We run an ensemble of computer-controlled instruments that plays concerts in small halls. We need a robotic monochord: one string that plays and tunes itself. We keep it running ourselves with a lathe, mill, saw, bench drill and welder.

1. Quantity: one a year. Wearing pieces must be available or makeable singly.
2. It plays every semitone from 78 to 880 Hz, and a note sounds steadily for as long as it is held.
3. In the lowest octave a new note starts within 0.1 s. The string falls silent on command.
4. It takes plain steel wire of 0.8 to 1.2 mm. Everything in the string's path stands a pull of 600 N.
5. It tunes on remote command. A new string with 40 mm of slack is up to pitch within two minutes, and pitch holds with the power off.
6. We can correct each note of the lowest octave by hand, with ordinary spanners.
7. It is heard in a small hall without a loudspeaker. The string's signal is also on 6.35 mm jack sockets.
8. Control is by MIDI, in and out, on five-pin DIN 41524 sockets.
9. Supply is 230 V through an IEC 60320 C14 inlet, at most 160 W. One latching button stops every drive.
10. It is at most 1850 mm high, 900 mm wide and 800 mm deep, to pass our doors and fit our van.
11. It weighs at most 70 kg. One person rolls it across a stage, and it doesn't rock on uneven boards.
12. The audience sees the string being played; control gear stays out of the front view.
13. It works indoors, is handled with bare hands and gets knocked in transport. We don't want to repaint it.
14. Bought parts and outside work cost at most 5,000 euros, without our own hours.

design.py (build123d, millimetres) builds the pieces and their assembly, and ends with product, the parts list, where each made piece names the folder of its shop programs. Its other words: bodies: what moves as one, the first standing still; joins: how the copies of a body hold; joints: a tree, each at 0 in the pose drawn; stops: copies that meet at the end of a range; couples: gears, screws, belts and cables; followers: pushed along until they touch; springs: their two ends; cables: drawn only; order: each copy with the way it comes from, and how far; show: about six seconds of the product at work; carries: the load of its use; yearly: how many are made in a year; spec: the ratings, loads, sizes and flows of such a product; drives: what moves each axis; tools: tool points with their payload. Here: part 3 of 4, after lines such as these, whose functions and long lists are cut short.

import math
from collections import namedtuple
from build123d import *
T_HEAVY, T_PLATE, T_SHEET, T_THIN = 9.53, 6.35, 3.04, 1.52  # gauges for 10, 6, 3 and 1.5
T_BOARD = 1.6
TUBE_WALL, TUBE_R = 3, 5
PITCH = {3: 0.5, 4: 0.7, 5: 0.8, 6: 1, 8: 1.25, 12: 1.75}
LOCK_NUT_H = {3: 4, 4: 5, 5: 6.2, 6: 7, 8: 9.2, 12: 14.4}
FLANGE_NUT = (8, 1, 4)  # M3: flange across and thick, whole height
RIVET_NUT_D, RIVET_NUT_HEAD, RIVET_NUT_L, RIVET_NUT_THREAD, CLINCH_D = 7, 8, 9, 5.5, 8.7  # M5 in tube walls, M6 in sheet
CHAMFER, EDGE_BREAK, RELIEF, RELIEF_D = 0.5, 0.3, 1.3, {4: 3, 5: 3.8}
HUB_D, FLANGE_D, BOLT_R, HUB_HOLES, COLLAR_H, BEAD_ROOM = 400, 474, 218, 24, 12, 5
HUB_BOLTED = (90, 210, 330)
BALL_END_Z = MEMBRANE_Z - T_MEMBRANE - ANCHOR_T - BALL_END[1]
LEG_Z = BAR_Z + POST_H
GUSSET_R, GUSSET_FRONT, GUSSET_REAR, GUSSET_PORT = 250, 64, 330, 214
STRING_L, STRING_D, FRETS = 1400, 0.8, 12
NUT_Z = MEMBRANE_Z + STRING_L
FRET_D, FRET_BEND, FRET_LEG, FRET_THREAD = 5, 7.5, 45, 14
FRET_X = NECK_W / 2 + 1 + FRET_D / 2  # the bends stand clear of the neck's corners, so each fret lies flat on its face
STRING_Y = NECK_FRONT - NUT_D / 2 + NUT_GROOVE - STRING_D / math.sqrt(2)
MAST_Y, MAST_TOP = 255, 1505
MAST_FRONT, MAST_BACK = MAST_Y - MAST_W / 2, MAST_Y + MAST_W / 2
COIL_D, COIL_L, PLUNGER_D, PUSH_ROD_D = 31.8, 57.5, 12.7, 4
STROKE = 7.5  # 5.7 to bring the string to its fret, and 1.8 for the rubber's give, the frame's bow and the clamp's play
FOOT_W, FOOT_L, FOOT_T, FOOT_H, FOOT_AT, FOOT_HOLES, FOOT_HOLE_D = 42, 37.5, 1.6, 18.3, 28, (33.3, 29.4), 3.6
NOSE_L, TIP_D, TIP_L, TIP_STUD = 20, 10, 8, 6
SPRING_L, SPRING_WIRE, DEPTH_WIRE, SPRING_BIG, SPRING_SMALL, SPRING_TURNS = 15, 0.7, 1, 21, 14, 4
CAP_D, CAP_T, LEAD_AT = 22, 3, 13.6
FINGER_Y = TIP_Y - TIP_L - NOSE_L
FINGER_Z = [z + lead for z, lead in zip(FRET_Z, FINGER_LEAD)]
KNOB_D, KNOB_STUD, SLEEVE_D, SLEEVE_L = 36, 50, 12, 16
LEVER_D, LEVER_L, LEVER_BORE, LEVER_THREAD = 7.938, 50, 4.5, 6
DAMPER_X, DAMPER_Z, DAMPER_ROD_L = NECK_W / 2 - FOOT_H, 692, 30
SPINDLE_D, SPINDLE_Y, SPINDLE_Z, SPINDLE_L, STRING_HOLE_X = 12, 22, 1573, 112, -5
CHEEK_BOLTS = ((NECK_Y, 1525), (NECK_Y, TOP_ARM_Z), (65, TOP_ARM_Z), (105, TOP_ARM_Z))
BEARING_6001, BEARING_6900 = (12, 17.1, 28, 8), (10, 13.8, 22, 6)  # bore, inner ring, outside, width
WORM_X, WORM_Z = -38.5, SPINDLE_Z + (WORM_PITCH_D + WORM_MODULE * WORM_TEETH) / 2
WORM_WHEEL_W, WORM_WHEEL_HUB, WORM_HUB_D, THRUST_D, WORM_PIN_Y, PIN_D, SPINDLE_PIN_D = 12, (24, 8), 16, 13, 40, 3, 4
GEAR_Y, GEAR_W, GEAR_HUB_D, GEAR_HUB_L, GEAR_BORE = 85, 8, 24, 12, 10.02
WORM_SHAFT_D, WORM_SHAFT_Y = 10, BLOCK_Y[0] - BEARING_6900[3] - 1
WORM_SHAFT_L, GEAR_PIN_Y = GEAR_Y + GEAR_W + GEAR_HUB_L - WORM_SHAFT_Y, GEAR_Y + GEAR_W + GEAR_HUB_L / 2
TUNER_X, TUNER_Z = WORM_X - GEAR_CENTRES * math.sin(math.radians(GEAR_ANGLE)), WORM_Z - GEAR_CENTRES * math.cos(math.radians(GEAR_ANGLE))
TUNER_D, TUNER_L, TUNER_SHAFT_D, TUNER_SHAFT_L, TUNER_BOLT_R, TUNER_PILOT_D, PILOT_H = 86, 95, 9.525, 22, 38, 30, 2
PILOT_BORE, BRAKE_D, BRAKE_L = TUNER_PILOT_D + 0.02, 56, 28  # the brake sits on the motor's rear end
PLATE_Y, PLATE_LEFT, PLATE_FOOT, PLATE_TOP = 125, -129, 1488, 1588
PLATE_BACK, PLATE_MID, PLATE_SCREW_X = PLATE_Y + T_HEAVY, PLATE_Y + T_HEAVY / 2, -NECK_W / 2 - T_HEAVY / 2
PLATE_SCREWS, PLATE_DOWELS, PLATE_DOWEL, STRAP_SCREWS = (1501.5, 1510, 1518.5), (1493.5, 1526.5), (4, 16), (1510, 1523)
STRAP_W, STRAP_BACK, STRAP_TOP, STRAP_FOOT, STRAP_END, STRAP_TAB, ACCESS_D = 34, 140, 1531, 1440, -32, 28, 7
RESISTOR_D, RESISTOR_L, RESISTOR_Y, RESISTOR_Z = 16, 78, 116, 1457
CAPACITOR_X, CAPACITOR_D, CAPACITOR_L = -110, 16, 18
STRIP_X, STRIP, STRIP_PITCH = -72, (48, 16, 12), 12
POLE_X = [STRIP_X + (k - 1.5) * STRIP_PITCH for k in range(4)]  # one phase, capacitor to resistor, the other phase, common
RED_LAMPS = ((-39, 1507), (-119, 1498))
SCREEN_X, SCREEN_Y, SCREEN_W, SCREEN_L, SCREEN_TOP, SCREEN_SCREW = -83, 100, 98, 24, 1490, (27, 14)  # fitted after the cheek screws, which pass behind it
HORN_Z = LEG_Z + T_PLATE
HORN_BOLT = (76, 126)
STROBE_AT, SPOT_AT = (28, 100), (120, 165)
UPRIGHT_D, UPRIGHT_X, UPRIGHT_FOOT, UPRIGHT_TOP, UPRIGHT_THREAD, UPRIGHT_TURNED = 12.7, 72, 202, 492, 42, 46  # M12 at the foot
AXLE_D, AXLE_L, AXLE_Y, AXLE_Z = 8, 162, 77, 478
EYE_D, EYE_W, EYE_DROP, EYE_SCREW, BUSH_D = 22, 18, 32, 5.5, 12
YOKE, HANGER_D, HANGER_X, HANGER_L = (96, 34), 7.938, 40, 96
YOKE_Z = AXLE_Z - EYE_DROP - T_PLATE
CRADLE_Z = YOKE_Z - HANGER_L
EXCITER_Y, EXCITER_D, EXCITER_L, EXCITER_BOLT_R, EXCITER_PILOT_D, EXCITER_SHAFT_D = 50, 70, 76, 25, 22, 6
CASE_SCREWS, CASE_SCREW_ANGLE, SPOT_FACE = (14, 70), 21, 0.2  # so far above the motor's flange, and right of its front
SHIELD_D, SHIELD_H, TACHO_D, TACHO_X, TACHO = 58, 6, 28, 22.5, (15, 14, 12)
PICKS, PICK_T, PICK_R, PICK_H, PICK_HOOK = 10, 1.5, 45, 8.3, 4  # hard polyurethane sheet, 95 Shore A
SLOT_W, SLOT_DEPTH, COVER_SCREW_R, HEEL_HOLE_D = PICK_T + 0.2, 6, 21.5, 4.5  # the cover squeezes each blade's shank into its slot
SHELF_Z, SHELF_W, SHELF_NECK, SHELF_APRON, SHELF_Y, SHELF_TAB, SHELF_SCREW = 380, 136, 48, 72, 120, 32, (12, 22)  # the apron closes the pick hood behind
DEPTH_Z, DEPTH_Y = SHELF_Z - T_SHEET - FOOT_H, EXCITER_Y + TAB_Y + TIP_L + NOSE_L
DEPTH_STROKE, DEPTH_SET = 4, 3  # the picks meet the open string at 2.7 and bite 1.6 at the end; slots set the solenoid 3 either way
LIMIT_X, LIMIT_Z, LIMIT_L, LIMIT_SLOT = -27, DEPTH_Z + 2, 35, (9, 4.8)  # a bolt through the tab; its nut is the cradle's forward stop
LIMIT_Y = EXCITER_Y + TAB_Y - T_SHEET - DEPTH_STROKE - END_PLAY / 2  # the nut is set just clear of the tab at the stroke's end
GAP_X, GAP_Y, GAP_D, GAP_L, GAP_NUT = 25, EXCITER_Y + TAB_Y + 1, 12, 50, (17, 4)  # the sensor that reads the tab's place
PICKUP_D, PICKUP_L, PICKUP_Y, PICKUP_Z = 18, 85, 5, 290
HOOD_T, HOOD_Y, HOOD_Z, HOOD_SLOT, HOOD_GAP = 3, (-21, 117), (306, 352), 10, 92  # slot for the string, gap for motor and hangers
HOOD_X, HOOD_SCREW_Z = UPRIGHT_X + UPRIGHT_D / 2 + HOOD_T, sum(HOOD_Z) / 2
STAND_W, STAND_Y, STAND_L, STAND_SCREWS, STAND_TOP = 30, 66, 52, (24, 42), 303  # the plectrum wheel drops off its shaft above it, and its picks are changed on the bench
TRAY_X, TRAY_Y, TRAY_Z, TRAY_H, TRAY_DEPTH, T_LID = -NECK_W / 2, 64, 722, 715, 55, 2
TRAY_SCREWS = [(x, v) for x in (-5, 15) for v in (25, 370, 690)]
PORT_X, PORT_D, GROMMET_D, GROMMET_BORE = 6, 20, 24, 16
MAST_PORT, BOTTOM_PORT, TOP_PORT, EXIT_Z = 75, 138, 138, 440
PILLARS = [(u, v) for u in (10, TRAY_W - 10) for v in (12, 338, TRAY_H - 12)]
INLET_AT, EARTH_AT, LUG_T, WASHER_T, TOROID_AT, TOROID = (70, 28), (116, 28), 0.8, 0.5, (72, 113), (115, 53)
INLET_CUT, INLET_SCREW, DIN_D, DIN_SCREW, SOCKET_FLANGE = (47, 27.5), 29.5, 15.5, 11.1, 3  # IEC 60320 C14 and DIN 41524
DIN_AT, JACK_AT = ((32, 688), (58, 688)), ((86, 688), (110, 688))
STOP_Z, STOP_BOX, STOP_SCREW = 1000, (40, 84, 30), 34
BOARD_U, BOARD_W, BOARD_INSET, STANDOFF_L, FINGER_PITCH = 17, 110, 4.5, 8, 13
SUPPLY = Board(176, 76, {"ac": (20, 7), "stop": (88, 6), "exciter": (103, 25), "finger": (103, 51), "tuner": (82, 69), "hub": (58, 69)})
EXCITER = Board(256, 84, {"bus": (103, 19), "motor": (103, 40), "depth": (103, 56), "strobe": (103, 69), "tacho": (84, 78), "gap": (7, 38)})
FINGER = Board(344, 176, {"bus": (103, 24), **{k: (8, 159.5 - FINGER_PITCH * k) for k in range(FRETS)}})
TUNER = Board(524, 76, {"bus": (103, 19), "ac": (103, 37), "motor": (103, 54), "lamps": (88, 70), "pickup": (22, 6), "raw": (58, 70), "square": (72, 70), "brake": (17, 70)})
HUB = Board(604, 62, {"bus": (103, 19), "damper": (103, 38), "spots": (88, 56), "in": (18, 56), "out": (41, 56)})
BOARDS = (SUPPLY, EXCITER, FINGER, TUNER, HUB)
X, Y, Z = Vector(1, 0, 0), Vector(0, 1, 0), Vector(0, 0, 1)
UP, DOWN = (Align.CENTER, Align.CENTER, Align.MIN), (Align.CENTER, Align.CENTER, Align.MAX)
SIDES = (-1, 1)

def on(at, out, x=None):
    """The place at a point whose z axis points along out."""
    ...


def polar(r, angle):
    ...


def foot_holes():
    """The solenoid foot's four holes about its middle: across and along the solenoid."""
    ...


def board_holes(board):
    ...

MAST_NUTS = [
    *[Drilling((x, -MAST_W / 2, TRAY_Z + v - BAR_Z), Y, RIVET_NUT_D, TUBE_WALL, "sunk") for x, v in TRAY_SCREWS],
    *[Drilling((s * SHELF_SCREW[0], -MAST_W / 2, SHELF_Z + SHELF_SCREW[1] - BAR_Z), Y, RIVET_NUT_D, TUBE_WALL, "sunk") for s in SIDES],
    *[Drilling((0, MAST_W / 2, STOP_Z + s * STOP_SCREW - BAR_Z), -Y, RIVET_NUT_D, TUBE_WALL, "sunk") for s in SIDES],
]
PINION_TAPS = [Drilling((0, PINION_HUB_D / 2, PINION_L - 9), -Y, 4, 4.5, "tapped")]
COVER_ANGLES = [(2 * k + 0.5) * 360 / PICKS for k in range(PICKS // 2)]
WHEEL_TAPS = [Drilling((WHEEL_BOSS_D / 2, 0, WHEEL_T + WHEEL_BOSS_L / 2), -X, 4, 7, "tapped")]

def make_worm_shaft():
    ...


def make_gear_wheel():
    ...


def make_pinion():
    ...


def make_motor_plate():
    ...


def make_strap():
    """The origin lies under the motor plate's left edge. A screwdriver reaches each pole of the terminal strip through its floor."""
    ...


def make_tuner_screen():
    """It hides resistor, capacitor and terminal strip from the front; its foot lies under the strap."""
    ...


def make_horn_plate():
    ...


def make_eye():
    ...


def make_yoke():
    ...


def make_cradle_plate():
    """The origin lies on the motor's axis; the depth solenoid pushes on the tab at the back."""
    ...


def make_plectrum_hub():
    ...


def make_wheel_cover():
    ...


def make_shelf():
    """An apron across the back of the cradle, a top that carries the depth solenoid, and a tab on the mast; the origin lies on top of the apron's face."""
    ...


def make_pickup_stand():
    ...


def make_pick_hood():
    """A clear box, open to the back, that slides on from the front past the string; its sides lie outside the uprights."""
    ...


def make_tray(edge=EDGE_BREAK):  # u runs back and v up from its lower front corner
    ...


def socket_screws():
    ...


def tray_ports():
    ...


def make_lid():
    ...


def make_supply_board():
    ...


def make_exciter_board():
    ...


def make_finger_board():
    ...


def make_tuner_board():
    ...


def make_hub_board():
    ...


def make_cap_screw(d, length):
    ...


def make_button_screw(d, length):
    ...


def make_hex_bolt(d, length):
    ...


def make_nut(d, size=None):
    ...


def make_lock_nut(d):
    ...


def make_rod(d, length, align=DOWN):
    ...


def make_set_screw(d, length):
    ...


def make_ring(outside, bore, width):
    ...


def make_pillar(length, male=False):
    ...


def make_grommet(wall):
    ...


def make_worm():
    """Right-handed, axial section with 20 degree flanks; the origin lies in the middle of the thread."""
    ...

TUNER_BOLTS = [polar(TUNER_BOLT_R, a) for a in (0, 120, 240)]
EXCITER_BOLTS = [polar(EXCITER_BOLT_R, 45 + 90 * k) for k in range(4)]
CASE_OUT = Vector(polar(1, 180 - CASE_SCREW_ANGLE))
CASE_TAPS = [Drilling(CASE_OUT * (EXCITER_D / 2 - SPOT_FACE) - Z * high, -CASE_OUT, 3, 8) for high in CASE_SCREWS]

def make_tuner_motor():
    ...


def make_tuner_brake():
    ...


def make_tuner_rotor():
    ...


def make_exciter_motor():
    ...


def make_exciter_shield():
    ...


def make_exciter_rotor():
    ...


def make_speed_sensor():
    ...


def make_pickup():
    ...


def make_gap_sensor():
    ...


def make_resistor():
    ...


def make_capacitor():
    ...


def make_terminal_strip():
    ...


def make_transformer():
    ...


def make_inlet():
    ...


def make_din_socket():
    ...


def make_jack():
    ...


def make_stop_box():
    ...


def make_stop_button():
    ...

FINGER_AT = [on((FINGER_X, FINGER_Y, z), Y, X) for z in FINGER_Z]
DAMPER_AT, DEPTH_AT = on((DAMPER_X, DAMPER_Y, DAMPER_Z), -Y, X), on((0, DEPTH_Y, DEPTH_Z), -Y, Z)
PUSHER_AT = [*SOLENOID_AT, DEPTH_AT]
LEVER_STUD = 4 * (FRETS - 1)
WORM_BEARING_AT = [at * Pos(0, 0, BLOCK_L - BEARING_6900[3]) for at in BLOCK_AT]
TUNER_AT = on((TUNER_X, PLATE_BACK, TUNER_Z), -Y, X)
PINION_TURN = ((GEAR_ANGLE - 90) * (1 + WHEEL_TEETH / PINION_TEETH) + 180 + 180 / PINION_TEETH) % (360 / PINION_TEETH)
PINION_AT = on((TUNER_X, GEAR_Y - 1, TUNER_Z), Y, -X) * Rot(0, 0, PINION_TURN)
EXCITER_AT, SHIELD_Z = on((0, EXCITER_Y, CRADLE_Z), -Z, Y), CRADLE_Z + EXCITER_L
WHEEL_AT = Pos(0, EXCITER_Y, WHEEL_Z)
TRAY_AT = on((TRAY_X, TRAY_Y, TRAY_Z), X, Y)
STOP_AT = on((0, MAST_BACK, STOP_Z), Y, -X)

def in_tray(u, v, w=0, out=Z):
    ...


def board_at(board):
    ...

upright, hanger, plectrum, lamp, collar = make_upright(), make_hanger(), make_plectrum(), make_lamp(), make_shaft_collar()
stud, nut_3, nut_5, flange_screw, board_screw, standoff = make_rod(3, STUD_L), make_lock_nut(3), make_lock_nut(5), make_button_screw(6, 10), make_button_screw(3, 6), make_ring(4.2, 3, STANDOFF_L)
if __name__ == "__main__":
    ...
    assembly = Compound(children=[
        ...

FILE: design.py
        *[at * make_ring(BEARING_6900[1], BEARING_6900[0], BEARING_6900[3]) for at in WORM_BEARING_AT],  # Worm race
        on((WORM_X, WORM_SHAFT_Y, WORM_Z), Y, -X) * make_worm_shaft(),  # Worm shaft-1
        on((WORM_X, SPINDLE_Y, WORM_Z), Y, -X) * make_worm(),  # Worm-1
        Pos(WORM_X, WORM_PIN_Y, WORM_Z - WORM_HUB_D / 2) * make_rod(PIN_D, WORM_HUB_D, UP),  # Worm pin-1
        on((WORM_X, GEAR_Y, WORM_Z), Y, -X) * make_gear_wheel(),  # Gear wheel-1
        Pos(WORM_X, GEAR_PIN_Y, WORM_Z - GEAR_HUB_D / 2) * make_rod(PIN_D, GEAR_HUB_D, UP),  # Gear pin-1
        TUNER_AT * make_motor_plate(),  # Motor plate-1
        *[on((PLATE_SCREW_X, PLATE_BACK, z), Y) * make_cap_screw(4, 20) for z in PLATE_SCREWS],  # Plate screw
        *[on((PLATE_SCREW_X, PLATE_Y - PLATE_DOWEL[1] / 2, z), Y) * make_rod(*PLATE_DOWEL, UP) for z in PLATE_DOWELS],  # Plate dowel
        TUNER_AT * make_tuner_motor(),  # Tuner motor-1
        TUNER_AT * on((0, 0, -TUNER_L), -Z) * make_tuner_brake(),  # Tuner brake-1
        TUNER_AT * Rot(0, 0, -PINION_TURN) * make_tuner_rotor(),  # Tuner rotor-1
        *[TUNER_AT * Pos(*p, T_HEAVY) * make_button_screw(5, 16) for p in TUNER_BOLTS],  # Tuner screw
        PINION_AT * make_pinion(),  # Pinion-1
        PINION_AT * on((0, TUNER_SHAFT_D / 2 - 0.5 + 4, PINION_TAPS[0].at[2]), Y) * make_set_screw(4, 4),  # Pinion screw-1
        on((PLATE_LEFT, STRAP_BACK, STRAP_FOOT), -Y, X) * make_strap(),  # Strap-1
        *[on((PLATE_LEFT - T_SHEET, PLATE_MID, z), -X) * make_button_screw(4, 8) for z in STRAP_SCREWS],  # Strap screw
        on((PLATE_LEFT, RESISTOR_Y, RESISTOR_Z), X) * make_resistor(),  # Phase resistor-1
        on((PLATE_LEFT - T_SHEET, RESISTOR_Y, RESISTOR_Z), -X) * make_cap_screw(4, 100),  # Resistor screw-1
        on((PLATE_LEFT + RESISTOR_L, RESISTOR_Y, RESISTOR_Z), X) * make_lock_nut(4),  # Resistor nut-1
        on((CAPACITOR_X, PLATE_MID, PLATE_FOOT), -Z) * make_capacitor(),  # Phase capacitor-1
        on((STRIP_X, PLATE_MID, PLATE_FOOT), -Z, X) * make_terminal_strip(),  # Terminal strip-1
        *[on((STRIP_X + s * STRIP_PITCH, PLATE_MID, PLATE_FOOT - 5), -Z) * make_cap_screw(3, 10) for s in SIDES],  # Strip screw
        *[on((x, y, z), out) * lamp for (x, z), y, out in zip(RED_LAMPS, (PLATE_Y, PLATE_BACK), (-Y, Y))],  # Red lamp
        Pos(SCREEN_X, SCREEN_Y, STRAP_FOOT - T_THIN) * make_tuner_screen(),  # Tuner screen-1
        *[on((SCREEN_X + s * SCREEN_SCREW[0], SCREEN_Y + SCREEN_SCREW[1], STRAP_FOOT - T_THIN), -Z) * make_button_screw(4, 8) for s in SIDES],  # Screen screw

        Pos(0, 0, LEG_Z) * make_horn_plate(),  # Horn plate-1
        *[Pos(s * HORN_BOLT[0], HORN_BOLT[1], HORN_Z) * make_cap_screw(6, 14) for s in SIDES],  # Horn screw
        *[Pos(s * UPRIGHT_X, AXLE_Y, UPRIGHT_FOOT) * upright for s in SIDES],  # Upright
        *[Pos(s * UPRIGHT_X, AXLE_Y, HORN_Z) * make_nut(12) for s in SIDES],  # Upright nut
        *[on((s * UPRIGHT_X, AXLE_Y, LEG_Z - T_PLATE), -Z, X) * make_lock_nut(12) for s in SIDES],  # Upright lock nut
        on((-AXLE_L / 2, AXLE_Y, AXLE_Z), X) * make_rod(AXLE_D, AXLE_L, UP),  # Axle-1
        *[Pos(s * UPRIGHT_X, AXLE_Y, AXLE_Z + AXLE_D / 2 + 8) * make_set_screw(4, 8) for s in SIDES],  # Axle screw
        *[on((s * (EYE_W / 2 + 0.1), AXLE_Y, AXLE_Z), s * X, Z) * collar for s in SIDES],  # Axle collar
        *[Pos(s * (EYE_W / 2 + 4.1), AXLE_Y, AXLE_Z + AXLE_D / 2 + 4) * make_set_screw(4, 4) for s in SIDES],  # Collar screw
        on((-EYE_W / 2, AXLE_Y, AXLE_Z), X, Y) * make_eye(),  # Eye-1
        on((-EYE_W / 2, AXLE_Y, AXLE_Z), X) * make_ring(BUSH_D + 0.03, AXLE_D + 0.04, EYE_W),  # Eye bush-1
        Pos(0, AXLE_Y, YOKE_Z) * make_yoke(),  # Yoke-1
        *[on((0, AXLE_Y + s * EYE_SCREW, YOKE_Z), -Z) * make_cap_screw(4, 16) for s in SIDES],  # Eye screw
        *[Pos(s * HANGER_X, AXLE_Y, CRADLE_Z) * hanger for s in SIDES],  # Hanger
        *[Pos(s * HANGER_X, AXLE_Y, YOKE_Z + T_PLATE) * make_button_screw(4, 12) for s in SIDES],  # Yoke screw
        Pos(0, EXCITER_Y, CRADLE_Z - T_SHEET) * make_cradle_plate(),  # Cradle plate-1
        *[on((s * HANGER_X, AXLE_Y, CRADLE_Z - T_SHEET), -Z) * make_button_screw(4, 10) for s in SIDES],  # Hanger screw
        EXCITER_AT * make_exciter_motor(),  # Exciter motor-1
        Pos(0, EXCITER_Y, SHIELD_Z) * make_exciter_shield(),  # Exciter shield-1
        EXCITER_AT * make_exciter_rotor(),  # Exciter rotor-1
        *[EXCITER_AT * Pos(*p, T_SHEET) * make_button_screw(4, 10) for p in EXCITER_BOLTS],  # Exciter screw
        *[EXCITER_AT * on(hole.at, CASE_OUT) * board_screw for hole in CASE_TAPS],  # Case screw
        Pos(TACHO_X, EXCITER_Y, SHIELD_Z + SHIELD_H) * make_speed_sensor(),  # Speed sensor-1
        Pos(TACHO_X, EXCITER_Y, SHIELD_Z + SHIELD_H + TACHO[2]) * make_button_screw(3, 16),  # Sensor screw-1
        WHEEL_AT * make_plectrum_hub(),  # Plectrum hub-1
        WHEEL_AT * on((EXCITER_SHAFT_D / 2 - 0.5 + 6, 0, WHEEL_TAPS[0].at[2]), X) * make_set_screw(4, 6),  # Wheel screw-1
        *[WHEEL_AT * Rot(0, 0, k * 360 / PICKS) * on((0, PICK_T / 2, 0), -Y, X) * plectrum for k in range(PICKS)],  # Plectrum
        WHEEL_AT * Pos(0, 0, -T_THIN) * make_wheel_cover(),  # Wheel cover-1
        *[WHEEL_AT * on((*polar(COVER_SCREW_R, a), -T_THIN), -Z) * board_screw for a in COVER_ANGLES],  # Cover screw
        Pos(0, SHELF_Y, SHELF_Z) * make_shelf(),  # Shelf-1
        *[on((s * SHELF_SCREW[0], MAST_FRONT - T_SHEET, SHELF_Z + SHELF_SCREW[1]), -Y) * make_button_screw(5, 12) for s in SIDES],  # Shelf screw
        *[Pos(a, DEPTH_Y + FOOT_AT + b, SHELF_Z) * make_button_screw(3, 8) for a, b in foot_holes()],  # Depth screw
        on((LIMIT_X, LIMIT_Y - LOCK_NUT_H[4] - 1.5 + LIMIT_L, LIMIT_Z), Y, X) * make_hex_bolt(4, LIMIT_L),  # Limit bolt-1
        on((LIMIT_X, SHELF_Y + T_SHEET, LIMIT_Z), Y, X) * make_nut(4),  # Jam nut-1
        on((LIMIT_X, LIMIT_Y, LIMIT_Z), -Y, X) * make_lock_nut(4),  # Limit nut-1
        on((GAP_X, GAP_Y, DEPTH_Z), Y) * make_gap_sensor(),  # Gap sensor-1
        *[on((GAP_X, y, DEPTH_Z), out, Z) * make_nut(GAP_D, GAP_NUT) for y, out in ((SHELF_Y, -Y), (SHELF_Y + T_SHEET, Y))],  # Gap nut
        Pos(0, STAND_Y, HORN_Z) * make_pickup_stand(),  # Pickup stand-1
        *[Pos(0, STAND_Y + y, HORN_Z + T_SHEET) * make_button_screw(4, 8) for y in STAND_SCREWS],  # Stand screw
        on((0, PICKUP_Y, PICKUP_Z), Y) * make_pickup(),  # Pickup-1
        *[on((0, y, PICKUP_Z), out, X) * make_nut(PICKUP_D, (24, 4)) for y, out in ((STAND_Y, -Y), (STAND_Y + T_SHEET, Y))],  # Pickup nut
        *[Pos(s * STROBE_AT[0], STROBE_AT[1], HORN_Z) * lamp for s in SIDES],  # Strobe lamp
        *[on((s * SPOT_AT[0], SPOT_AT[1], LEG_Z - T_PLATE), -Z) * lamp for s in SIDES],  # Blue spot
        Pos(0, HOOD_Y[0], HOOD_Z[0]) * make_pick_hood(),  # Pick hood-1
        *[on((s * HOOD_X, AXLE_Y, HOOD_SCREW_Z), s * X) * make_button_screw(4, 10) for s in SIDES],  # Hood screw

        TRAY_AT * make_tray(),  # Tray-1
        *[on((x, MAST_FRONT - T_THIN, TRAY_Z + v), -Y) * make_hex_bolt(5, 10) for x, v in TRAY_SCREWS],  # Tray screw
        *[TRAY_AT * on(at, out) * make_grommet(T_THIN) for at, out in tray_ports()[1:]],  # Tray grommet
        on((PORT_X, MAST_FRONT - T_THIN, TRAY_Z + MAST_PORT), -Y) * make_grommet(T_THIN + TUBE_WALL),  # Port grommet-1
        Pos(0, GUSSET_PORT, LEG_Z) * make_grommet(T_PLATE),  # Gusset grommet-1
        on((0, MAST_FRONT, EXIT_Z), -Y) * make_grommet(TUBE_WALL),  # Mast grommet-1
        *[in_tray(BOARD_U + u, b.v + v) * standoff for b in BOARDS for u, v in board_holes(b)],  # Standoff
        board_at(SUPPLY) * make_supply_board(),  # Supply board-1
        board_at(EXCITER) * make_exciter_board(),  # Exciter board-1
        board_at(FINGER) * make_finger_board(),  # Finger board-1
        board_at(TUNER) * make_tuner_board(),  # Tuner board-1
        board_at(HUB) * make_hub_board(),  # Hub board-1
        *[board_at(b) * Pos(u, v, T_BOARD) * board_screw for b in BOARDS for u, v in board_holes(b)],  # Board screw
        in_tray(*TOROID_AT, T_THIN) * make_transformer(),  # Transformer-1
        in_tray(*TOROID_AT, 0, -Z) * make_button_screw(6, 12),  # Transformer screw-1
        in_tray(*INLET_AT, T_THIN) * make_inlet(),  # Mains inlet-1
        *[in_tray(u, v, T_THIN) * make_din_socket() for u, v in DIN_AT],  # MIDI socket
        *[in_tray(u, v, T_THIN + SOCKET_FLANGE) * make_button_screw(3, 10) for u, v in socket_screws()],  # Socket screw
        *[in_tray(u, v, 0, -Z) * nut_3 for u, v in socket_screws()],  # Socket nut
        *[in_tray(u, v, T_THIN) * make_jack() for u, v in JACK_AT],  # Jack
        *[in_tray(u, v, 0, -Z) * make_nut(10, (14, 2)) for u, v in JACK_AT],  # Jack nut
        in_tray(*EARTH_AT) * make_rod(4, 10, UP),  # Earth stud-1
        in_tray(*EARTH_AT, T_THIN) * make_ring(9, 4.3, LUG_T),  # Earth lug-1
        in_tray(*EARTH_AT, T_THIN + LUG_T) * make_ring(8, 4.3, WASHER_T),  # Earth washer-1
        in_tray(*EARTH_AT, T_THIN + LUG_T + WASHER_T) * make_nut(4),  # Earth nut-1
        *[in_tray(u, v, T_THIN) * make_pillar(TRAY_DEPTH) for u, v in PILLARS],  # Lid pillar
        *[in_tray(u, v, 0, -Z) * make_button_screw(4, 8) for u, v in PILLARS],  # Pillar screw
        in_tray(0, 0, T_THIN + TRAY_DEPTH) * make_lid(),  # Lid-1
        *[in_tray(u, v, T_THIN + TRAY_DEPTH + T_LID) * make_button_screw(4, 8) for u, v in PILLARS],  # Lid screw
        STOP_AT * make_stop_box(),  # Stop box-1
        STOP_AT * Pos(0, 0, STOP_BOX[2]) * make_stop_button(),  # Stop button-1
        *[STOP_AT * Pos(0, s * STOP_SCREW, 10) * make_cap_screw(5, 20) for s in SIDES],  # Stop screw
    ])


def names(piece, count, first=1):
    return [f"{piece}-{k}" for k in range(first, first + count)]


def made(piece, material="stainless steel 304", finish="stainless steel", **words):
    return {piece: {"folder": piece.lower().replace(" ", "_"), "material": material, "finish": finish, **words}}


def bought(name, *pieces, **words):
    return {piece: {"bought": name, **words} for piece in pieces}


def thread(d, start, end, male=False, pitch=None):
    return {"male": male, "d": d, "pitch": pitch or PITCH[d], "from": list(start), "to": list(end)}


STAINLESS = ("Rear bar", "Foot bar", "Post", "Leg", "Gusset", "Mast", "Mast cap", "Top arm", "Low arm", "Fork plate", "Damper plate", "Hub flange", "Hub collar",
             "Clamp ring", "Anchor", "Neck", "Fret plate", "String nut", "Rail", "Upper bracket", "Lower bracket", "Knob sleeve", "Counterplate",
             "Damper shoe", "Nut strip", "Left cheek", "Right cheek", "Spindle", "Worm shaft", "Motor plate", "Strap", "Horn plate", "Yoke",
             "Hanger", "Cradle plate", "Wheel cover", "Shelf", "Pickup stand", "Tray", "Tuner screen")
ALUMINIUM = ("Front block", "Rear block", "Eye", "Plectrum hub")
CARDS = ("Supply board", "Exciter board", "Finger board", "Tuner board", "Hub board")

# Screws and studs in tapped holes go in with medium threadlocker, which is left out
STANDARD = {
    "ISO4017 M4x35": ["Limit bolt"], "ISO4017 M5x10": ["Tray screw"], "ISO4017 M8x25": ["Castor bolt"], "ISO4017 M8x65": ["Neck bolt"], "ROD M3x55": ["Clamp stud"],
    "ISO4762 M3x10": ["Strip screw"], "ISO4762 M3x12": ["Damper screw"], "ISO4762 M4x8": ["Nut screw"], "ISO4762 M4x16": ["Eye screw"], "ISO4762 M4x20": ["Plate screw"],
    "ISO4762 M4x100": ["Resistor screw"], "ISO4762 M5x20": ["Stop screw"], "ISO4762 M6x14": ["Horn screw"], "ISO4762 M6x16": ["Hub screw"],
    "ISO4762 M6x45": ["Bracket screw"], "ISO4762 M6x50": ["Cheek screw"],
    "ISO7380 M3x6": ["Board screw", "Case screw", "Cover screw"], "ISO7380 M3x8": ["Depth screw"], "ISO7380 M3x10": ["Socket screw"], "ISO7380 M3x16": ["Sensor screw"],
    "ISO7380 M4x8": ["Strap screw", "Stand screw", "Pillar screw", "Lid screw", "Screen screw"], "ISO7380 M4x10": ["Hanger screw", "Exciter screw", "Hood screw"], "ISO7380 M4x12": ["Yoke screw"],
    "ISO7380 M5x12": ["Lug screw", "Shelf screw"], "ISO7380 M5x16": ["Tuner screw", "Front block screw"], "ISO7380 M5x35": ["Rear block screw"],
    "ISO7380 M6x12": ["Transformer screw"],
    "ISO4026 M4x4": ["Pinion screw", "Collar screw"], "ISO4026 M4x6": ["Wheel screw"], "ISO4026 M4x8": ["Axle screw"],
    "ISO10511 M3": ["Socket nut"], "ISO10511 M4": ["Resistor nut", "Limit nut"], "ISO7040 M5": ["Fret nut", "Anchor nut"], "ISO7040 M6": ["Bracket nut"],
    "ISO7040 M8": ["Neck nut", "Castor nut"], "ISO7040 M12": ["Upright lock nut"], "ISO4032 M4": ["Earth nut", "Jam nut"], "ISO4032 M12": ["Upright nut"],
    "ISO2338 3x16": ["Worm pin"], "ISO2338 3x24": ["Gear pin"], "ISO2338 4x16": ["Plate dowel"], "ISO2338 4x24": ["Spindle pin"],
    "ISO2338 5x16": ["Front block dowel", "Rear block dowel"],
    "DIN6799 10": ["Spindle clip"], "BEARING 6001": ["Spindle bearing", "Spindle race"], "BEARING 6900": ["Worm bearing", "Worm race"],
    "STUD M4x10": ["Shoe stud", "Earth stud"], "STUD M4x15": ["Guide stud"], "STANDOFF M3x8": ["Standoff"], "CLINCH M6": ["Knob nut"],  # of the hardened kind, for stainless sheet
}
FIXED_CASTOR, SWIVEL_CASTOR = "fixed twin castor 80 x 42, polyurethane, ball bearings", "swivel twin castor 80 x 42, polyurethane, ball bearings, pedal lock for wheels and swivel"
SOLENOID, DEPTH_SOLENOID = "tubular push solenoid 31.8 x 57.5, 2.8 ohm, 13 W held, 130 W pulsed at 19 V", "proportional push solenoid 31.8 x 57.5, 12 V 13 W, 10 N over 4 mm"
TUNER_MOTOR, EXCITER_MOTOR = "slow synchronous motor 24 V AC 20 W, 60 rpm, 1.06 Nm, with power-off brake 24 V 4 W, 0.5 Nm", "synchronous reluctance motor, two-phase, 12 V 2.5 A, 0.1 Nm, to 5280 rpm"
STOP = "emergency stop, latching, 24 V 2 A, in a slim case"
PLUNGER_THREADS = [thread(4, (0, 0, NOSE_L), (0, 0, NOSE_L - TIP_STUD - 2)), thread(4, (0, 0, -COIL_L - SPRING_L), (0, 0, TIP_STUD + 2 - COIL_L - SPRING_L))]
STUD_THREAD = [thread(4, (0, 0, 0), (0, 0, -6), male=True)]
PIECES = [
    *[made(piece) for piece in STAINLESS],
    *[made(piece, "aluminium 6061-T6", "aluminium") for piece in ALUMINIUM],
    *[made(piece, "FR4", "green plastic") for piece in CARDS],
    made("Gear wheel", "steel C45", "steel"), made("Pinion", "steel C45", "steel"),
    made("Spring cap", "free-cutting steel 11SMnPb30", "blackened steel", threads=[thread(4, (0, 0, RELIEF), (0, 0, TIP_STUD), male=True)]),
    made("Fret", threads=[thread(5, (s * FRET_X, FRET_LEG - FRET_THREAD, 0), (s * FRET_X, FRET_LEG, 0), male=True) for s in SIDES]),
    made("Lever stem", threads=[thread(3, (0, 0, 0), (0, 0, LEVER_THREAD))]),
    made("Upright", threads=[thread(12, (0, 0, 0), (0, 0, UPRIGHT_THREAD), male=True)]),
    made("Lever grip", "acetal (POM)", "#e03a14 plastic"), made("Plectrum", "rubber PU", "white plastic"), made("Damper felt", "felt", "#3a3030 felt"), made("Lid", "PC V0", "clear"), made("Pick hood", "PC V0", "clear"),
    made("Membrane", "stainless spring steel 301"),  # hard-rolled: 600 N on the string stretches it to 360 MPa at the anchor
    *[bought(name, *pieces, **({"finish": "stainless steel"} if name.startswith(("ISO1", "ISO4", "ISO7", "ROD")) else {})) for name, pieces in STANDARD.items()],
    bought("ISO7380 M6x10", "Flange screw", finish="blackened steel"),
    bought(FIXED_CASTOR, "Fixed castor", material="mild steel S235", finish="zinc steel", grams=900),
    bought(FIXED_CASTOR, "Front wheel", material="TPU", finish="#d9a912 plastic", grams=260),
    bought(SWIVEL_CASTOR, "Swivel plate", material="mild steel S235", finish="zinc steel", grams=750),
    bought(SWIVEL_CASTOR, "Swivel fork", material="mild steel S235", finish="zinc steel", grams=730),
    bought(SWIVEL_CASTOR, "Rear wheel", material="TPU", finish="#d9a912 plastic", grams=260),
    *[bought(name, case, material="mild steel S235", finish="zinc steel", grams=245) for name, case in ((SOLENOID, "Solenoid"), (DEPTH_SOLENOID, "Depth solenoid"))],
    *[bought(name, core, material="mild steel S235", finish="steel", grams=50, threads=PLUNGER_THREADS) for name, core in ((SOLENOID, "Plunger"), (DEPTH_SOLENOID, "Depth plunger"))],
    bought("conical compression spring, wire 0.7, 21 to 14 across, free length 25", "Return spring", material="spring steel", finish="blackened steel", grams=1),
    bought("conical compression spring, wire 1, 21 to 14 across, free length 17", "Depth spring", material="spring steel", finish="blackened steel", grams=2),
    bought("serrated flange nut M3", "Clamp nut", material="stainless steel 304", finish="stainless steel", grams=0.7, threads=[thread(3, (0, 0, 0), (0, 0, FLANGE_NUT[2]))]),
    bought("shim ring DIN 988 12 x 18 x 1", "Spindle shim", material="stainless steel 304", finish="stainless steel", grams=1),
    bought("rivet nut M5, knurled, small countersunk head", "Mast nut", "Rail nut", material="stainless steel 304", finish="stainless steel", grams=1.5, set=True,
           threads=[thread(5, (0, 0, RIVET_NUT_L - RIVET_NUT_THREAD), (0, 0, RIVET_NUT_L))]),
    bought("spacer sleeve 10 x 6.4 x 30", "Crush sleeve", material="stainless steel 303", finish="stainless steel", grams=11),
    bought("ball end of a steel string 0.8", "Ball end", material="brass C360", finish="brass", grams=0.3),
    bought("rubber buffer 10 x 8 with M4 stud", "Fingertip", material="rubber NR", finish="black rubber", grams=2, threads=STUD_THREAD),
    bought("ball knob 36 with M6 x 50 stud", "Ball knob", material="bakelite", finish="black plastic", grams=45, threads=[thread(6, (0, 0, 0), (0, 0, -KNOB_STUD), male=True)]),
    bought("hexagon spacer M4 x 30, male and female", "Damper rod", material="aluminium 6061-T6", finish="aluminium", grams=3, threads=[*STUD_THREAD, thread(4, (0, 0, DAMPER_ROD_L), (0, 0, DAMPER_ROD_L - 10))]),
    bought("hexagon spacer M4 x 55, female", "Lid pillar", material="brass C360", finish="nickel", grams=17, threads=[thread(4, (0, 0, 0), (0, 0, 10)), thread(4, (0, 0, TRAY_DEPTH), (0, 0, TRAY_DEPTH - 10))]),
    bought("worm, module 1.5, 5 starts, right-hand, hardened and ground", "Worm", material="case-hardening steel 16MnCr5", finish="steel", grams=46),
    bought("worm wheel, module 1.5, 20 teeth, right-hand", "Worm wheel", material="phosphor bronze", finish="bronze", grams=90),
    bought(TUNER_MOTOR, "Tuner motor", material="mild steel S235", finish="black paint", grams=1800, threads=[thread(5, (*p, 0), (*p, -10)) for p in TUNER_BOLTS]),
    bought(TUNER_MOTOR, "Tuner brake", material="mild steel S235", finish="black paint", grams=400),
    bought(TUNER_MOTOR, "Tuner rotor", material="steel C45", finish="steel", grams=600),
    bought("wirewound resistor 15 ohm 25 W", "Phase resistor", material="ceramic", finish="#5c6660 paint", grams=35),
    bought("bipolar capacitor 68 uF 63 V with M4 stud", "Phase capacitor", material="PP", finish="#d8540f plastic", grams=8, threads=STUD_THREAD),
    bought("terminal strip, 4 poles, 10 A", "Terminal strip", material="PA6", finish="grey plastic", grams=15),
    bought(EXCITER_MOTOR, "Exciter motor", material="mild steel S235", finish="black paint", grams=900,
           threads=[*[thread(4, (*p, 0), (*p, -10)) for p in EXCITER_BOLTS], *[thread(3, hole.at, hole.at + hole.along * hole.depth) for hole in CASE_TAPS]]),
    bought(EXCITER_MOTOR, "Exciter shield", material="aluminium 6061-T6", finish="aluminium", grams=40, threads=[thread(3, (TACHO_X, 0, SHIELD_H), (TACHO_X, 0, 0))]),
    bought(EXCITER_MOTOR, "Exciter rotor", material="steel C45", finish="blackened steel", grams=220),
    bought("inductive speed sensor 24 V 10 mA, 2 kHz", "Speed sensor", material="PBT-GF30", finish="#3fd0b4 plastic", grams=8),
    bought("inductive string pickup M18 x 85, analogue, 24 V 15 mA", "Pickup", material="brass C360", finish="nickel", inside="black plastic", grams=70,
           threads=[thread(PICKUP_D, (0, 0, 0), (0, 0, PICKUP_L - 6), True, 1)]),
    bought("sensor nut M18 x 1", "Pickup nut", material="brass C360", finish="nickel", grams=8, threads=[thread(PICKUP_D, (0, 0, 0), (0, 0, 4), pitch=1)]),
    bought("inductive distance sensor M12 x 50, 24 V 15 mA, 0 to 10 V over 10 mm", "Gap sensor", material="brass C360", finish="nickel", grams=25, threads=[thread(GAP_D, (0, 0, 0), (0, 0, GAP_L - 5), True, 1)]),
    bought("sensor nut M12 x 1", "Gap nut", material="brass C360", finish="nickel", grams=4, threads=[thread(GAP_D, (0, 0, 0), (0, 0, GAP_NUT[1]), pitch=1)]),
    bought("ground shaft 8 h6 x 162", "Axle", material="hardened shaft steel", finish="steel", grams=64),
    bought("shaft collar DIN 705 A 8", "Axle collar", material="stainless steel 303", finish="stainless steel", grams=9, threads=[thread(4, (8, 0, 4), (4, 0, 4))]),
    bought("sintered bronze bush 8 x 12 x 18", "Eye bush", material="sintered bronze", finish="bronze", grams=8),
    bought("LED lamp, red, 24 V 1 W, M4 stud", "Red lamp", material="aluminium 6061-T6", finish="aluminium", grams=3, threads=STUD_THREAD),
    bought("LED strobe lamp, white, 24 V 3 W, M4 stud", "Strobe lamp", material="aluminium 6061-T6", finish="white plastic", grams=3, threads=STUD_THREAD),
    bought("LED spot, blue, 24 V 1 W, M4 stud", "Blue spot", material="aluminium 6061-T6", finish="blue plastic", grams=3, threads=STUD_THREAD),
    *[bought(f"grommet 20 x 16 for a wall of {wall} mm", f"{where} grommet", material="rubber", finish="black rubber", grams=2) for where, wall in (("Tray", 1.5), ("Mast", 3), ("Port", 4.5), ("Gusset", 6.4))],
    bought("toroidal transformer 230 V, 18 V 7 A and 24 V 1.4 A, 160 VA, potted, with thermal fuse", "Transformer", material="copper", finish="black plastic", grams=1800, threads=[thread(6, (0, 0, 0), (0, 0, 14))]),
    bought("mains inlet IEC 60320 C14 with switch, fuse 230 V T2 A and insulating boot", "Mains inlet", material="PA6-GF30 V0", finish="black plastic", grams=35),
    bought("MIDI socket DIN 41524, five pins", "MIDI socket", material="zinc", finish="nickel", grams=8),
    bought("jack socket 6.35 mm, M10 x 0.75 bush", "Jack", material="PA6", finish="black plastic", grams=8, threads=[thread(10, (0, 0, 0), (0, 0, -7), True, 0.75)]),
    bought("panel nut M10 x 0.75", "Jack nut", material="brass C360", finish="nickel", grams=2, threads=[thread(10, (0, 0, 0), (0, 0, 2), pitch=0.75)]),
    bought("ring terminal M4", "Earth lug", material="copper", finish="tin", grams=0.4),
    bought("toothed lock washer DIN 6798 A 4.3", "Earth washer", material="stainless spring steel 301", finish="stainless steel", grams=0.15),
    bought(STOP, "Stop box", material="PA6", finish="yellow plastic", grams=55),
    bought(STOP, "Stop button", material="PA6", finish="red plastic", grams=12),
]


# ---- Cables


def lead(d, finish, *corners, swings=0, loose=(), aside=0):
    """A cable along straight runs with rounded corners, wide ones where it hangs loose; its last corners, so many, swing with the cradle."""
    corners = [Vector(p) for p in corners]
    ways = [(b - a).normalized() for a, b in zip(corners, corners[1:])]
    body = lambda k: "cradle" if k >= len(corners) - swings else "frame"
    width, shift = d + 2 * abs(aside), Plane(corners[0], z_dir=ways[0]).x_dir * aside
    through = [[body(0), corners[0] + shift, ways[0]]]
    for k, (p, a, b) in enumerate(zip(corners[1:], ways, ways[1:]), 1):
        back = max(3.3 * width * math.tan(math.radians(a.get_angle(b)) / 2), width)
        if k in loose:
            back = max(back, 0.47 * min((p - corners[k - 1]).length, (p - corners[k + 1]).length))
        through.append([body(k), p - a * back + shift, a])
        shift -= (a + b) * shift.dot(b) / (1 + a.dot(b))
        through.append([body(k), p + b * back + shift, b])
    return {"d": d, "finish": finish, "through": through + [[body(len(corners) - 1), corners[-1] + shift, ways[-1]]]}


def twin(d, finish, *corners, **words):
    """Two single cores side by side."""
    return [lead(d, finish, *corners, aside=s * d / 2, **words) for s in SIDES]


def tray(u, v, w):
    return in_tray(u, v, w).position


def header(board, name, w=STANDOFF_L + T_BOARD):
    return tray(BOARD_U + board.headers[name][0], board.v + board.headers[name][1], w)


def to_lane(board, name, lane, way):
    """Up from a header, and over to one of the lanes along the back of the tray."""
    return [header(board, name), header(board, name, LOOM_W), lane_at(lane, board.v + board.headers[name][1] + way * 45)]


def lane_at(lane, v):
    return tray(133 + 5.5 * (lane % 3), v, LOOM_W - 5.5 * (lane // 3))


def seat(place):
    """A cable's place in the mast's grommets: one in the middle and seven round it."""
    return polar(5.5, 360 / 7 * place) if place else (0, 0)


def into_mast(board, name, lane, place):
    """Down the tray and through its grommet into the mast."""
    dx, dz = seat(place)
    turn = Vector(PORT_X + dx, lane_at(lane, 0).Y, TRAY_Z + MAST_PORT + dz)
    run = to_lane(board, name, lane, -1)
    return [*run, *([lane_at(lane, MAST_PORT + 75)] if board is not SUPPLY else []), turn, (turn.X, MAST_Y + dz, turn.Z)]


def out_of_mast(board, name, lane, place):
    dx, dz = seat(place)
    return [*into_mast(board, name, lane, place), (dx, MAST_Y + dz, EXIT_Z - dz), (dx, MAST_FRONT - 22, EXIT_Z - dz)]


def out_of_top(board, name, lane, dx, dy):
    return [*to_lane(board, name, lane, 1), tray(TOP_PORT + dy, TRAY_H - 30, PORT_X - TRAY_X + dx), tray(TOP_PORT + dy, TRAY_H + 19, PORT_X - TRAY_X + dx)]


def coil_end(at, out=0):
    return (at * Pos(LEAD_AT, 0, -COIL_L - out)).position


def finger_leads(k):
    """They droop behind the solenoid, pass between the clamp studs and run along the back of the rail."""
    z, plug, lane = FINGER_Z[k], header(FINGER, k), 4 * k - 4
    run = [(52, lane, z), (52, lane, plug.Z)] if abs(z - plug.Z) > 25 else []
    return twin(COIL_CORE, BLUE, coil_end(FINGER_AT[k]), coil_end(FINGER_AT[k], 14), (28, FINGER_Y - 77, z - DROOP[k]), (66, FINGER_Y - 69, z - DROOP[k] + 6),
                (58, FINGER_Y - 52, z), (58, FINGER_Y, z), *run, (50, plug.Y, plug.Z), plug, loose=(2, 3))


LOOM_W, DROOP = 50, (52, 28, 48, 40, 62, 28, 36, 34, 55, 66, 30, 28)
COIL_CORE, LAMP_CORE, BLUE, GREY, BLACK = 1.6, 1.3, "#3b4fd0 plastic", "grey plastic", "black plastic"
STRIP_FRONT, STRIP_BACK, STRIP_Z, LAMP_Z, SPOT_Z = PLATE_MID - STRIP[1] / 2, PLATE_MID + STRIP[1] / 2, PLATE_FOOT - STRIP[2] / 2, HORN_Z + 2, LEG_Z - T_PLATE - 2
WRAP_R, TACHO_Z, BRAKE_Y = (SPINDLE_D + STRING_D) / 2, SHIELD_Z + SHIELD_H + TACHO[2] / 2, PLATE_BACK + TUNER_L + BRAKE_L / 2
STRING = [
    lead(STRING_D, "steel", (0, 0, BALL_END_Z), (0, STRING_Y, NUT_Z + 0.4), (0, SPINDLE_Y - WRAP_R * 0.99, SPINDLE_Z + WRAP_R * 0.13)),
    {"d": STRING_D, "finish": "steel", "through": [["spindle", (STRING_HOLE_X * k / 16, SPINDLE_Y - polar(WRAP_R, 90 * k)[0], SPINDLE_Z + polar(WRAP_R, 90 * k)[1]),
                                                    (0, *polar(1, 90 - 90 * k))] for k in range(1, 16)]},
]
WIRING = [
    lead(5, BLACK, tray(INLET_AT[0], INLET_AT[1] + INLET_CUT[1] / 2, 14), tray(TOROID_AT[0], TOROID_AT[1] - TOROID[0] / 2, 14)),
    lead(2.5, "#7fb52a plastic", tray(INLET_AT[0] + INLET_CUT[0] / 2, INLET_AT[1], 14), tray(EARTH_AT[0] - 5.5, EARTH_AT[1], 14), tray(EARTH_AT[0] - 5.5, EARTH_AT[1], T_THIN + LUG_T)),
    lead(4.5, BLACK, tray(BOARD_U + SUPPLY.headers["ac"][0], TOROID_AT[1] + 45.6, 27), header(SUPPLY, "ac", 27), header(SUPPLY, "ac")),
    lead(4, BLACK, tray(*[c + r for c, r in zip(TOROID_AT, polar(TOROID[0] / 2, 40))], 14), lane_at(12, 175), *to_lane(TUNER, "ac", 12, -1)[::-1]),
    lead(5, GREY, header(SUPPLY, "exciter"), header(SUPPLY, "exciter", LOOM_W - 6), header(EXCITER, "bus", LOOM_W - 6), header(EXCITER, "bus")),
    *[lead(5, GREY, *to_lane(SUPPLY, name, lane, 1), *to_lane(board, "bus", lane, -1)[::-1]) for name, board, lane in (("finger", FINGER, 0), ("tuner", TUNER, 1), ("hub", HUB, 2))],
    *[lead(3, GREY, tray(u, v, T_THIN + 14), tray(u, v, LOOM_W - 4), header(HUB, name, LOOM_W - 4), header(HUB, name)) for (u, v), name in zip(DIN_AT, ("in", "out"))],
    *[lead(3, BLACK, tray(u, v, T_THIN + 18), tray(u, v, LOOM_W), header(TUNER, name, LOOM_W), header(TUNER, name)) for (u, v), name in zip(JACK_AT, ("raw", "square"))],
    lead(4, "yellow plastic", *into_mast(SUPPLY, "stop", 11, 1)[:-1], (PORT_X + seat(1)[0], MAST_Y, TRAY_Z + MAST_PORT + seat(1)[1]), (0, MAST_Y, STOP_Z), (0, MAST_BACK, STOP_Z)),
    *[core for k in range(FRETS) for core in finger_leads(k)],
    *twin(COIL_CORE, BLUE, *to_lane(HUB, "damper", 7, -1), lane_at(7, 50), tray(BOTTOM_PORT, 20, PORT_X - TRAY_X), (PORT_X, TRAY_Y + BOTTOM_PORT, DAMPER_Z), coil_end(DAMPER_AT, 40), coil_end(DAMPER_AT)),
    lead(5, BLACK, *out_of_mast(EXCITER, "motor", 3, 0), (0, 160, 398), (0, 120, 405), (0, EXCITER_Y + EXCITER_D / 2, 405), swings=2),
    lead(3, "#d8540f plastic", *out_of_mast(EXCITER, "tacho", 4, 7), (45, 140, 405), (58, 85, TACHO_Z - 6), (54, EXCITER_Y, TACHO_Z), (TACHO_X + TACHO[0] / 2, EXCITER_Y, TACHO_Z), swings=3),
    *twin(COIL_CORE, BLUE, *out_of_mast(EXCITER, "depth", 5, 2), (36, 204, 410), coil_end(DEPTH_AT, 16) + 36 * X, coil_end(DEPTH_AT, 16), coil_end(DEPTH_AT)),
    lead(3, BLACK, *out_of_mast(EXCITER, "gap", 10, 6), (29, 198, 405), (29, 196, DEPTH_Z), (GAP_X, 174, DEPTH_Z), (GAP_X, GAP_Y + GAP_L, DEPTH_Z)),
    lead(3.5, BLACK, *out_of_mast(TUNER, "pickup", 6, 3), (-32, 200, 410), (-32, 200, 315), (0, 150, PICKUP_Z), (0, PICKUP_Y + PICKUP_L, PICKUP_Z)),
    *twin(LAMP_CORE, GREY, *out_of_mast(EXCITER, "strobe", 8, 5), (30, 213, 415), (30, 213, 250), (48, 150, LAMP_Z), (48, STROBE_AT[1], LAMP_Z), (STROBE_AT[0] + 7, STROBE_AT[1], LAMP_Z)),
    *twin(LAMP_CORE, GREY, *[(s * STROBE_AT[0], STROBE_AT[1] + y, LAMP_Z) for s, y in ((1, 7), (1, 32), (-1, 32), (-1, 7))]),
    *twin(LAMP_CORE, GREY, *out_of_mast(HUB, "spots", 9, 4), (-30, 213, 415), (-30, 213, 300), (0, GUSSET_PORT, 250), (0, GUSSET_PORT, SPOT_Z - 14), (-SPOT_AT[0], 195, SPOT_Z), (-SPOT_AT[0], SPOT_AT[1] + 7, SPOT_Z)),
    *twin(LAMP_CORE, GREY, *[(s * (SPOT_AT[0] - 7), SPOT_AT[1], SPOT_Z) for s in SIDES]),
    lead(4.5, "#e6d6a0 plastic", *out_of_top(TUNER, "motor", 4, -2.5, 0), (-50, 200, 1456), (-62, 190, 1408), (-88, 165, 1410), (STRIP_X - 16, 160, STRIP_Z), (STRIP_X - 16, STRIP_BACK, STRIP_Z), loose=(6, 7)),
    lead(4.5, BLACK, (TUNER_X, 185, TUNER_Z - TUNER_D / 2), (TUNER_X, 185, STRIP_Z), (STRIP_X, 160, STRIP_Z), (STRIP_X, STRIP_BACK, STRIP_Z)),
    *twin(LAMP_CORE, BLACK, *out_of_top(TUNER, "brake", 5, -2, -5.5), (-35, 196, 1456), (-35, 196, 1488), (TUNER_X, BRAKE_Y, 1488), (TUNER_X, BRAKE_Y, TUNER_Z - BRAKE_D / 2)),
    *[lead(1.5, BLACK, (x, RESISTOR_Y, RESISTOR_Z + RESISTOR_D / 2), (x, RESISTOR_Y, 1471), (x, STRIP_FRONT - 14, STRIP_Z - 4), (to, STRIP_FRONT - 14, STRIP_Z - 4), (to, STRIP_FRONT, STRIP_Z - 4))
      for x, to in ((PLATE_LEFT + 7.5, POLE_X[1]), (PLATE_LEFT + RESISTOR_L - 2.5, POLE_X[2]))],
    *[lead(1.5, BLACK, (CAPACITOR_X, PLATE_MID - CAPACITOR_D / 2, z), (CAPACITOR_X, STRIP_FRONT - 8, z), (x, STRIP_FRONT - 8, z), (x, STRIP_FRONT, z)) for x, z in zip(POLE_X, (STRIP_Z + 2, STRIP_Z - 2))],
    *twin(LAMP_CORE, "white plastic", *out_of_top(TUNER, "lamps", 8, 3.5, -3), (66, 195, 1456), (62, 190, 1512), (25, 175, 1541), (0, 114, 1544), (RED_LAMPS[0][0], 114, 1540),
         (RED_LAMPS[0][0], PLATE_Y - 2, 1524), (RED_LAMPS[0][0], PLATE_Y - 2, RED_LAMPS[0][1] + 7), loose=(5, 6, 7, 8)),
    *twin(LAMP_CORE, BLACK, *out_of_top(TUNER, "lamps", 10, 2, 4.5), (-60, 208, 1456), (RED_LAMPS[1][0], 150, 1462), (RED_LAMPS[1][0], PLATE_BACK + 2, 1478), (RED_LAMPS[1][0], PLATE_BACK + 2, RED_LAMPS[1][1] - 7)),
]

# ---- Motion

FINGERS = [f"finger {k}" for k in range(1, FRETS + 1)]
PUSHERS = [*FINGERS, "damper", "depth"]
UNITS = [(f"Solenoid-{k}", f"Plunger-{k}", f"Return spring-{k}") for k in range(1, FRETS + 2)] + [("Depth solenoid-1", "Depth plunger-1", "Depth spring-1")]
TYRES = names("Front wheel", 4) + names("Rear wheel", 2)
STROKES = [*[STROKE] * (FRETS + 1), DEPTH_STROKE]
PICK_WHEEL = ["Plectrum hub-1", "Wheel screw-1", *names("Plectrum", PICKS), "Wheel cover-1", *names("Cover screw", PICKS // 2)]


def joint(name, kind, at, axis, parent="frame", **words):
    return {"name": name, "type": kind, "on": parent, "moves": name, "at": at, "axis": axis, **words}


# ---- Order of assembly


def put(copies, way, travel):
    return {"put": [copies] if isinstance(copies, str) else copies, "from": way, "travel": travel}


def group(name, first, *steps):
    return {"group": name, "steps": [{"put": [first] if isinstance(first, str) else first}, *steps]}


def pusher(k, *more):
    """A solenoid gets its spring, cap and tip on the bench."""
    way, (case, core, spring) = PUSHER_AT[k - 1].z_axis.direction, UNITS[k - 1]
    return group(PUSHERS[k - 1], [case, core], put(spring, -way, 25), put(f"Spring cap-{k}", -way, 15), *more)


def nut_strips(k):
    """They slide in from the side, between foot and case, and are held for their studs or screws."""
    return [put(f"Nut strip-{2 * k - (s < 0)}", PUSHER_AT[k - 1].y_axis.direction * s, 12) for s in SIDES]


def fit_finger(k):
    """Its studs are locked in the nut strips on the bench, so that the flange nuts run on from one side."""
    studs = range(4 * k - 3, 4 * k + 1)
    nuts = [f"Clamp nut-{n - (n > LEVER_STUD)}" for n in studs if n != LEVER_STUD + 1]
    return [pusher(k, put(f"Fingertip-{k}", Y, 15), *nut_strips(k), put([f"Clamp stud-{n}" for n in studs], X, 15)),
            put(f"@finger {k}", -X, 70), put(f"Counterplate-{k}", X, 40), put(nuts, X, 35)]


BLOCKS = ("Front block", "Rear block")
STANDOFFS = sum(len(board_holes(b)) for b in BOARDS)
ORDER = [
    {"put": ["Rear bar-1"]}, put(["Mast-1", "Post-3"], Z, 30), put("Gusset-1", Z, 1320), put("Leg-1", -X, 60), put("Leg-2", X, 60),
    put(["Post-1", "Post-2"], -Z, 30), put(names("Foot bar", 2), -Z, 30), put("Mast cap-1", Z, 20), put(["Top arm-1", "Low arm-1"], -Y, 30),
    put("Fork plate-1", -X, 20), put("Damper plate-1", X, 20),
    put(["Fixed castor-1", *TYRES[:2]], -Z, 30), put(["Fixed castor-2", *TYRES[2:4]], -Z, 30), put(["Swivel plate-1", "Swivel fork-1", *TYRES[4:]], -Z, 30),
    {"put": names("Castor bolt", 4), "path": [30 * Z, -150 * Y]}, {"put": names("Castor nut", 4), "path": [-13 * Z, -150 * Y]},
    *[step for s, copies in ((1, (5, 7)), (-1, (6, 8))) for step in ({"put": [f"Castor bolt-{k}" for k in copies], "path": [30 * Z, 150 * s * X]},
                                                                     {"put": [f"Castor nut-{k}" for k in copies], "path": [-13 * Z, 150 * s * X]})],
    put(names("Mast nut", len(MAST_NUTS) - 2), -Y, 15), put(names("Mast nut", 2, len(MAST_NUTS) - 1), Y, 15),
    put("Horn plate-1", Z, 20), put(names("Horn screw", 2), Z, 20),
    *[step for k in (1, 2) for step in (group(f"upright {k}", f"Upright-{k}", put(f"Upright nut-{k}", -Z, 45)), put(f"@upright {k}", Z, 35))], put(names("Upright lock nut", 2), -Z, 20),
    put(names("Strobe lamp", 2), Z, 15), put(names("Blue spot", 2), -Z, 15),
    put("Pickup stand-1", Z, 20), put(names("Stand screw", 2), Z, 15),
    group("pickup", "Pickup-1", put("Pickup nut-1", -Y, 70)), put("@pickup", -Y, 40), put("Pickup nut-2", Y, 30),
    group("resonator", "Hub flange-1", put("Hub collar-1", Z, 20), put("Membrane-1", -Z, 20), put("Clamp ring-1", -Z, 20),
          put(names("Flange screw", HUB_HOLES - len(HUB_BOLTED)), -Z, 15), put("Anchor-1", -Z, 15), put("Anchor nut-1", Z, 15), put("Ball end-1", -Z, 10)),
    put("@resonator", -Z, 140), put(names("Hub screw", 3), Z, 25), put("Gusset grommet-1", Z, 15),
    group("depth drive", "Shelf-1", group("gap sensor", "Gap sensor-1", put("Gap nut-2", Y, 40)), put("@gap sensor", Y, 125), put("Gap nut-1", -Y, 15),
          group("limit", "Limit bolt-1", put("Jam nut-1", -Y, 35)), put("@limit", Y, 140),
          pusher(FRETS + 2, put(f"Fingertip-{FRETS + 1}", -Y, 15)), put("@depth", Y, 100), *nut_strips(FRETS + 2), put(names("Depth screw", 4), Z, 15)),
    {"put": ["@depth drive"], "path": [-8 * Y, 250 * X]}, put(names("Shelf screw", 2), -Y, 15), put("Mast grommet-1", -Y, 15),
    group("cradle", "Cradle plate-1", put(["Exciter motor-1", "Exciter shield-1", "Exciter rotor-1"], Z, 30), put(names("Exciter screw", 4), -Z, 15),
          put(names("Case screw", 2), Vector(polar(1, CASE_SCREW_ANGLE - 90)), 10),
          put("Speed sensor-1", Z, 15), put("Sensor screw-1", Z, 20), put(names("Hanger", 2), Z, 15), put(names("Hanger screw", 2), -Z, 15),
          group("eye", "Eye-1", put("Eye bush-1", X, 25), put("Yoke-1", -Z, 15), put(names("Eye screw", 2), -Z, 20)), put("@eye", Z, 20), put(names("Yoke screw", 2), Z, 15),
          group("plectrum wheel", "Plectrum hub-1", put(names("Plectrum", PICKS), -Z, 15), put("Wheel cover-1", -Z, 15), put(names("Cover screw", PICKS // 2), -Z, 12)),
          put("@plectrum wheel", -Z, 20), put("Wheel screw-1", X, 60)),
    put("@cradle", -Y, 120), put(names("Axle collar", 2), -Y, 30), put("Axle-1", X, AXLE_L + 10), put(names("Axle screw", 2) + names("Collar screw", 2), Z, 20),
    {"put": ["Limit nut-1"], "path": [-8 * Y, -80 * X]},
    pusher(FRETS + 1), put("@damper", -X, 50), *nut_strips(FRETS + 1), put(names("Damper screw", 4), X, 20),
    group("tray", "Tray-1", put(names("Standoff", STANDOFFS) + ["Earth stud-1"], -X, 15), put("Tray grommet-1", -Z, 15), put("Tray grommet-2", Z, 15)),
    put("@tray", -Y, 15), put(names("Tray screw", len(TRAY_SCREWS)), -Y, 15), put("Port grommet-1", -Y, 15),
    put(["Transformer-1", "Mains inlet-1", *names("MIDI socket", 2), *names("Jack", 2), "Earth lug-1", *names("Lid pillar", len(PILLARS))], X, 65),
    put(["Earth washer-1", *names("Socket screw", 6)], X, 65), put("Earth nut-1", X, 65),
    put(["Transformer screw-1", *names("Socket nut", 6), *names("Jack nut", 2), *names("Pillar screw", len(PILLARS))], -X, 20),
    put([f"{card}-1" for card in CARDS], X, 60), put(names("Board screw", STANDOFFS), X, 60), put("Lid-1", X, 15), put(names("Lid screw", len(PILLARS)), X, 15),
    put(["Stop box-1", "Stop button-1"], Y, 20), put(names("Stop screw", 2), Y, 45),
    group("neck", "Neck-1", put(names("Fret", FRETS) + ["String nut-1"], -Y, 55), put(names("Fret plate", FRETS), Y, 20), put(names("Fret nut", 2 * FRETS), Y, 15), put(names("Nut screw", 2), Y, 45)),
    put("@neck", -Y, 60), put("Neck bolt-1", -X, 70), put("Neck nut-1", X, 30),
    group("shoe", "Damper shoe-1", put(["Shoe stud-1", "Guide stud-1"], -Y, 20), put("Damper felt-1", -Y, 20), put("Damper rod-1", Y, 15)), put("@shoe", -Y, 50),
    group("tuner", "Left cheek-1", put(["Spindle bearing-1", "Spindle race-1"], -X, 15),
          group("spindle", "Spindle-1", put("Worm wheel-1", -X, 30), put("Spindle pin-1", Z, 30)), put("@spindle", -X, 100),
          *[group(f"block {k}", f"{block}-1", put([f"Worm bearing-{k}", f"Worm race-{k}"], way, 15)) for k, block, way in zip((1, 2), BLOCKS, (Y, -Y))],
          group("worm drive", "Worm shaft-1", put("Worm-1", -Y, 55), put("Worm pin-1", Z, 25), put("@block 1", -Y, 15), put("@block 2", Y, 65), put("Gear wheel-1", Y, 30), put("Gear pin-1", Z, 30)),
          put("@worm drive", Z, 90), *[put(names(f"{block} dowel", 2), way, 40) for block, way in zip(BLOCKS, (-X, X))],
          *[put(names(f"{block} screw", 2), -X, 40) for block in BLOCKS], put(names("Plate dowel", 2), Y, 15),
          group("tuner motor", "Motor plate-1", put(["Tuner motor-1", "Tuner brake-1", "Tuner rotor-1"], Y, 30), put(names("Tuner screw", 3), -Y, 20),
                put("Pinion-1", -Y, 25), put("Pinion screw-1", PINION_AT.y_axis.direction, 15),
                put(["Phase capacitor-1", "Terminal strip-1"], -Z, 15), put(names("Strip screw", 2), -Z, 25), put("Red lamp-1", -Y, 15), put("Red lamp-2", Y, 15),
                put("Strap-1", -Y, 40), put(names("Strap screw", 2), -X, 15), put(["Phase resistor-1"], -Y, 30), put("Resistor nut-1", -Y, 20), put("Resistor screw-1", -X, 110)),
          put("@tuner motor", Y, 50), put(names("Plate screw", len(PLATE_SCREWS)), Y, 25)),
    put("@tuner", Z, 180),
    group("right cheek", "Right cheek-1", put(["Spindle bearing-2", "Spindle race-2"], X, 15)), put("@right cheek", X, 50),
    put(names("Cheek screw", len(CHEEK_BOLTS)), -X, 55), put("Spindle shim-1", X, 40), put("Spindle clip-1", Z, 20),
    put("Tuner screen-1", -Z, 60), put(names("Screen screw", 2), -Z, 15),
    *[step for k, side in enumerate(("Upper", "Lower"), 1) for step in (group(f"bracket {k}", f"{side} bracket-1", put(f"Knob nut-{k}", -X, 10)), put(f"@bracket {k}", X, 20))],
    put(names("Crush sleeve", 4), -X, 35), put(names("Bracket screw", 4), -X, 50), put(names("Bracket nut", 4), X, 15),
    group("rail", "Rail-1", put(names("Rail nut", 2), -Y, 15)), put("@rail", X, 45), put(names("Lug screw", 2), -Y, 15),
    *[step for k in range(1, FRETS + 1) for step in fit_finger(k)],
    group("lever", "Lever stem-1", put("Lever grip-1", X, 20)), put("@lever", X, 35), put(names("Knob sleeve", 2), X, 15), put(names("Ball knob", 2), X, 55),
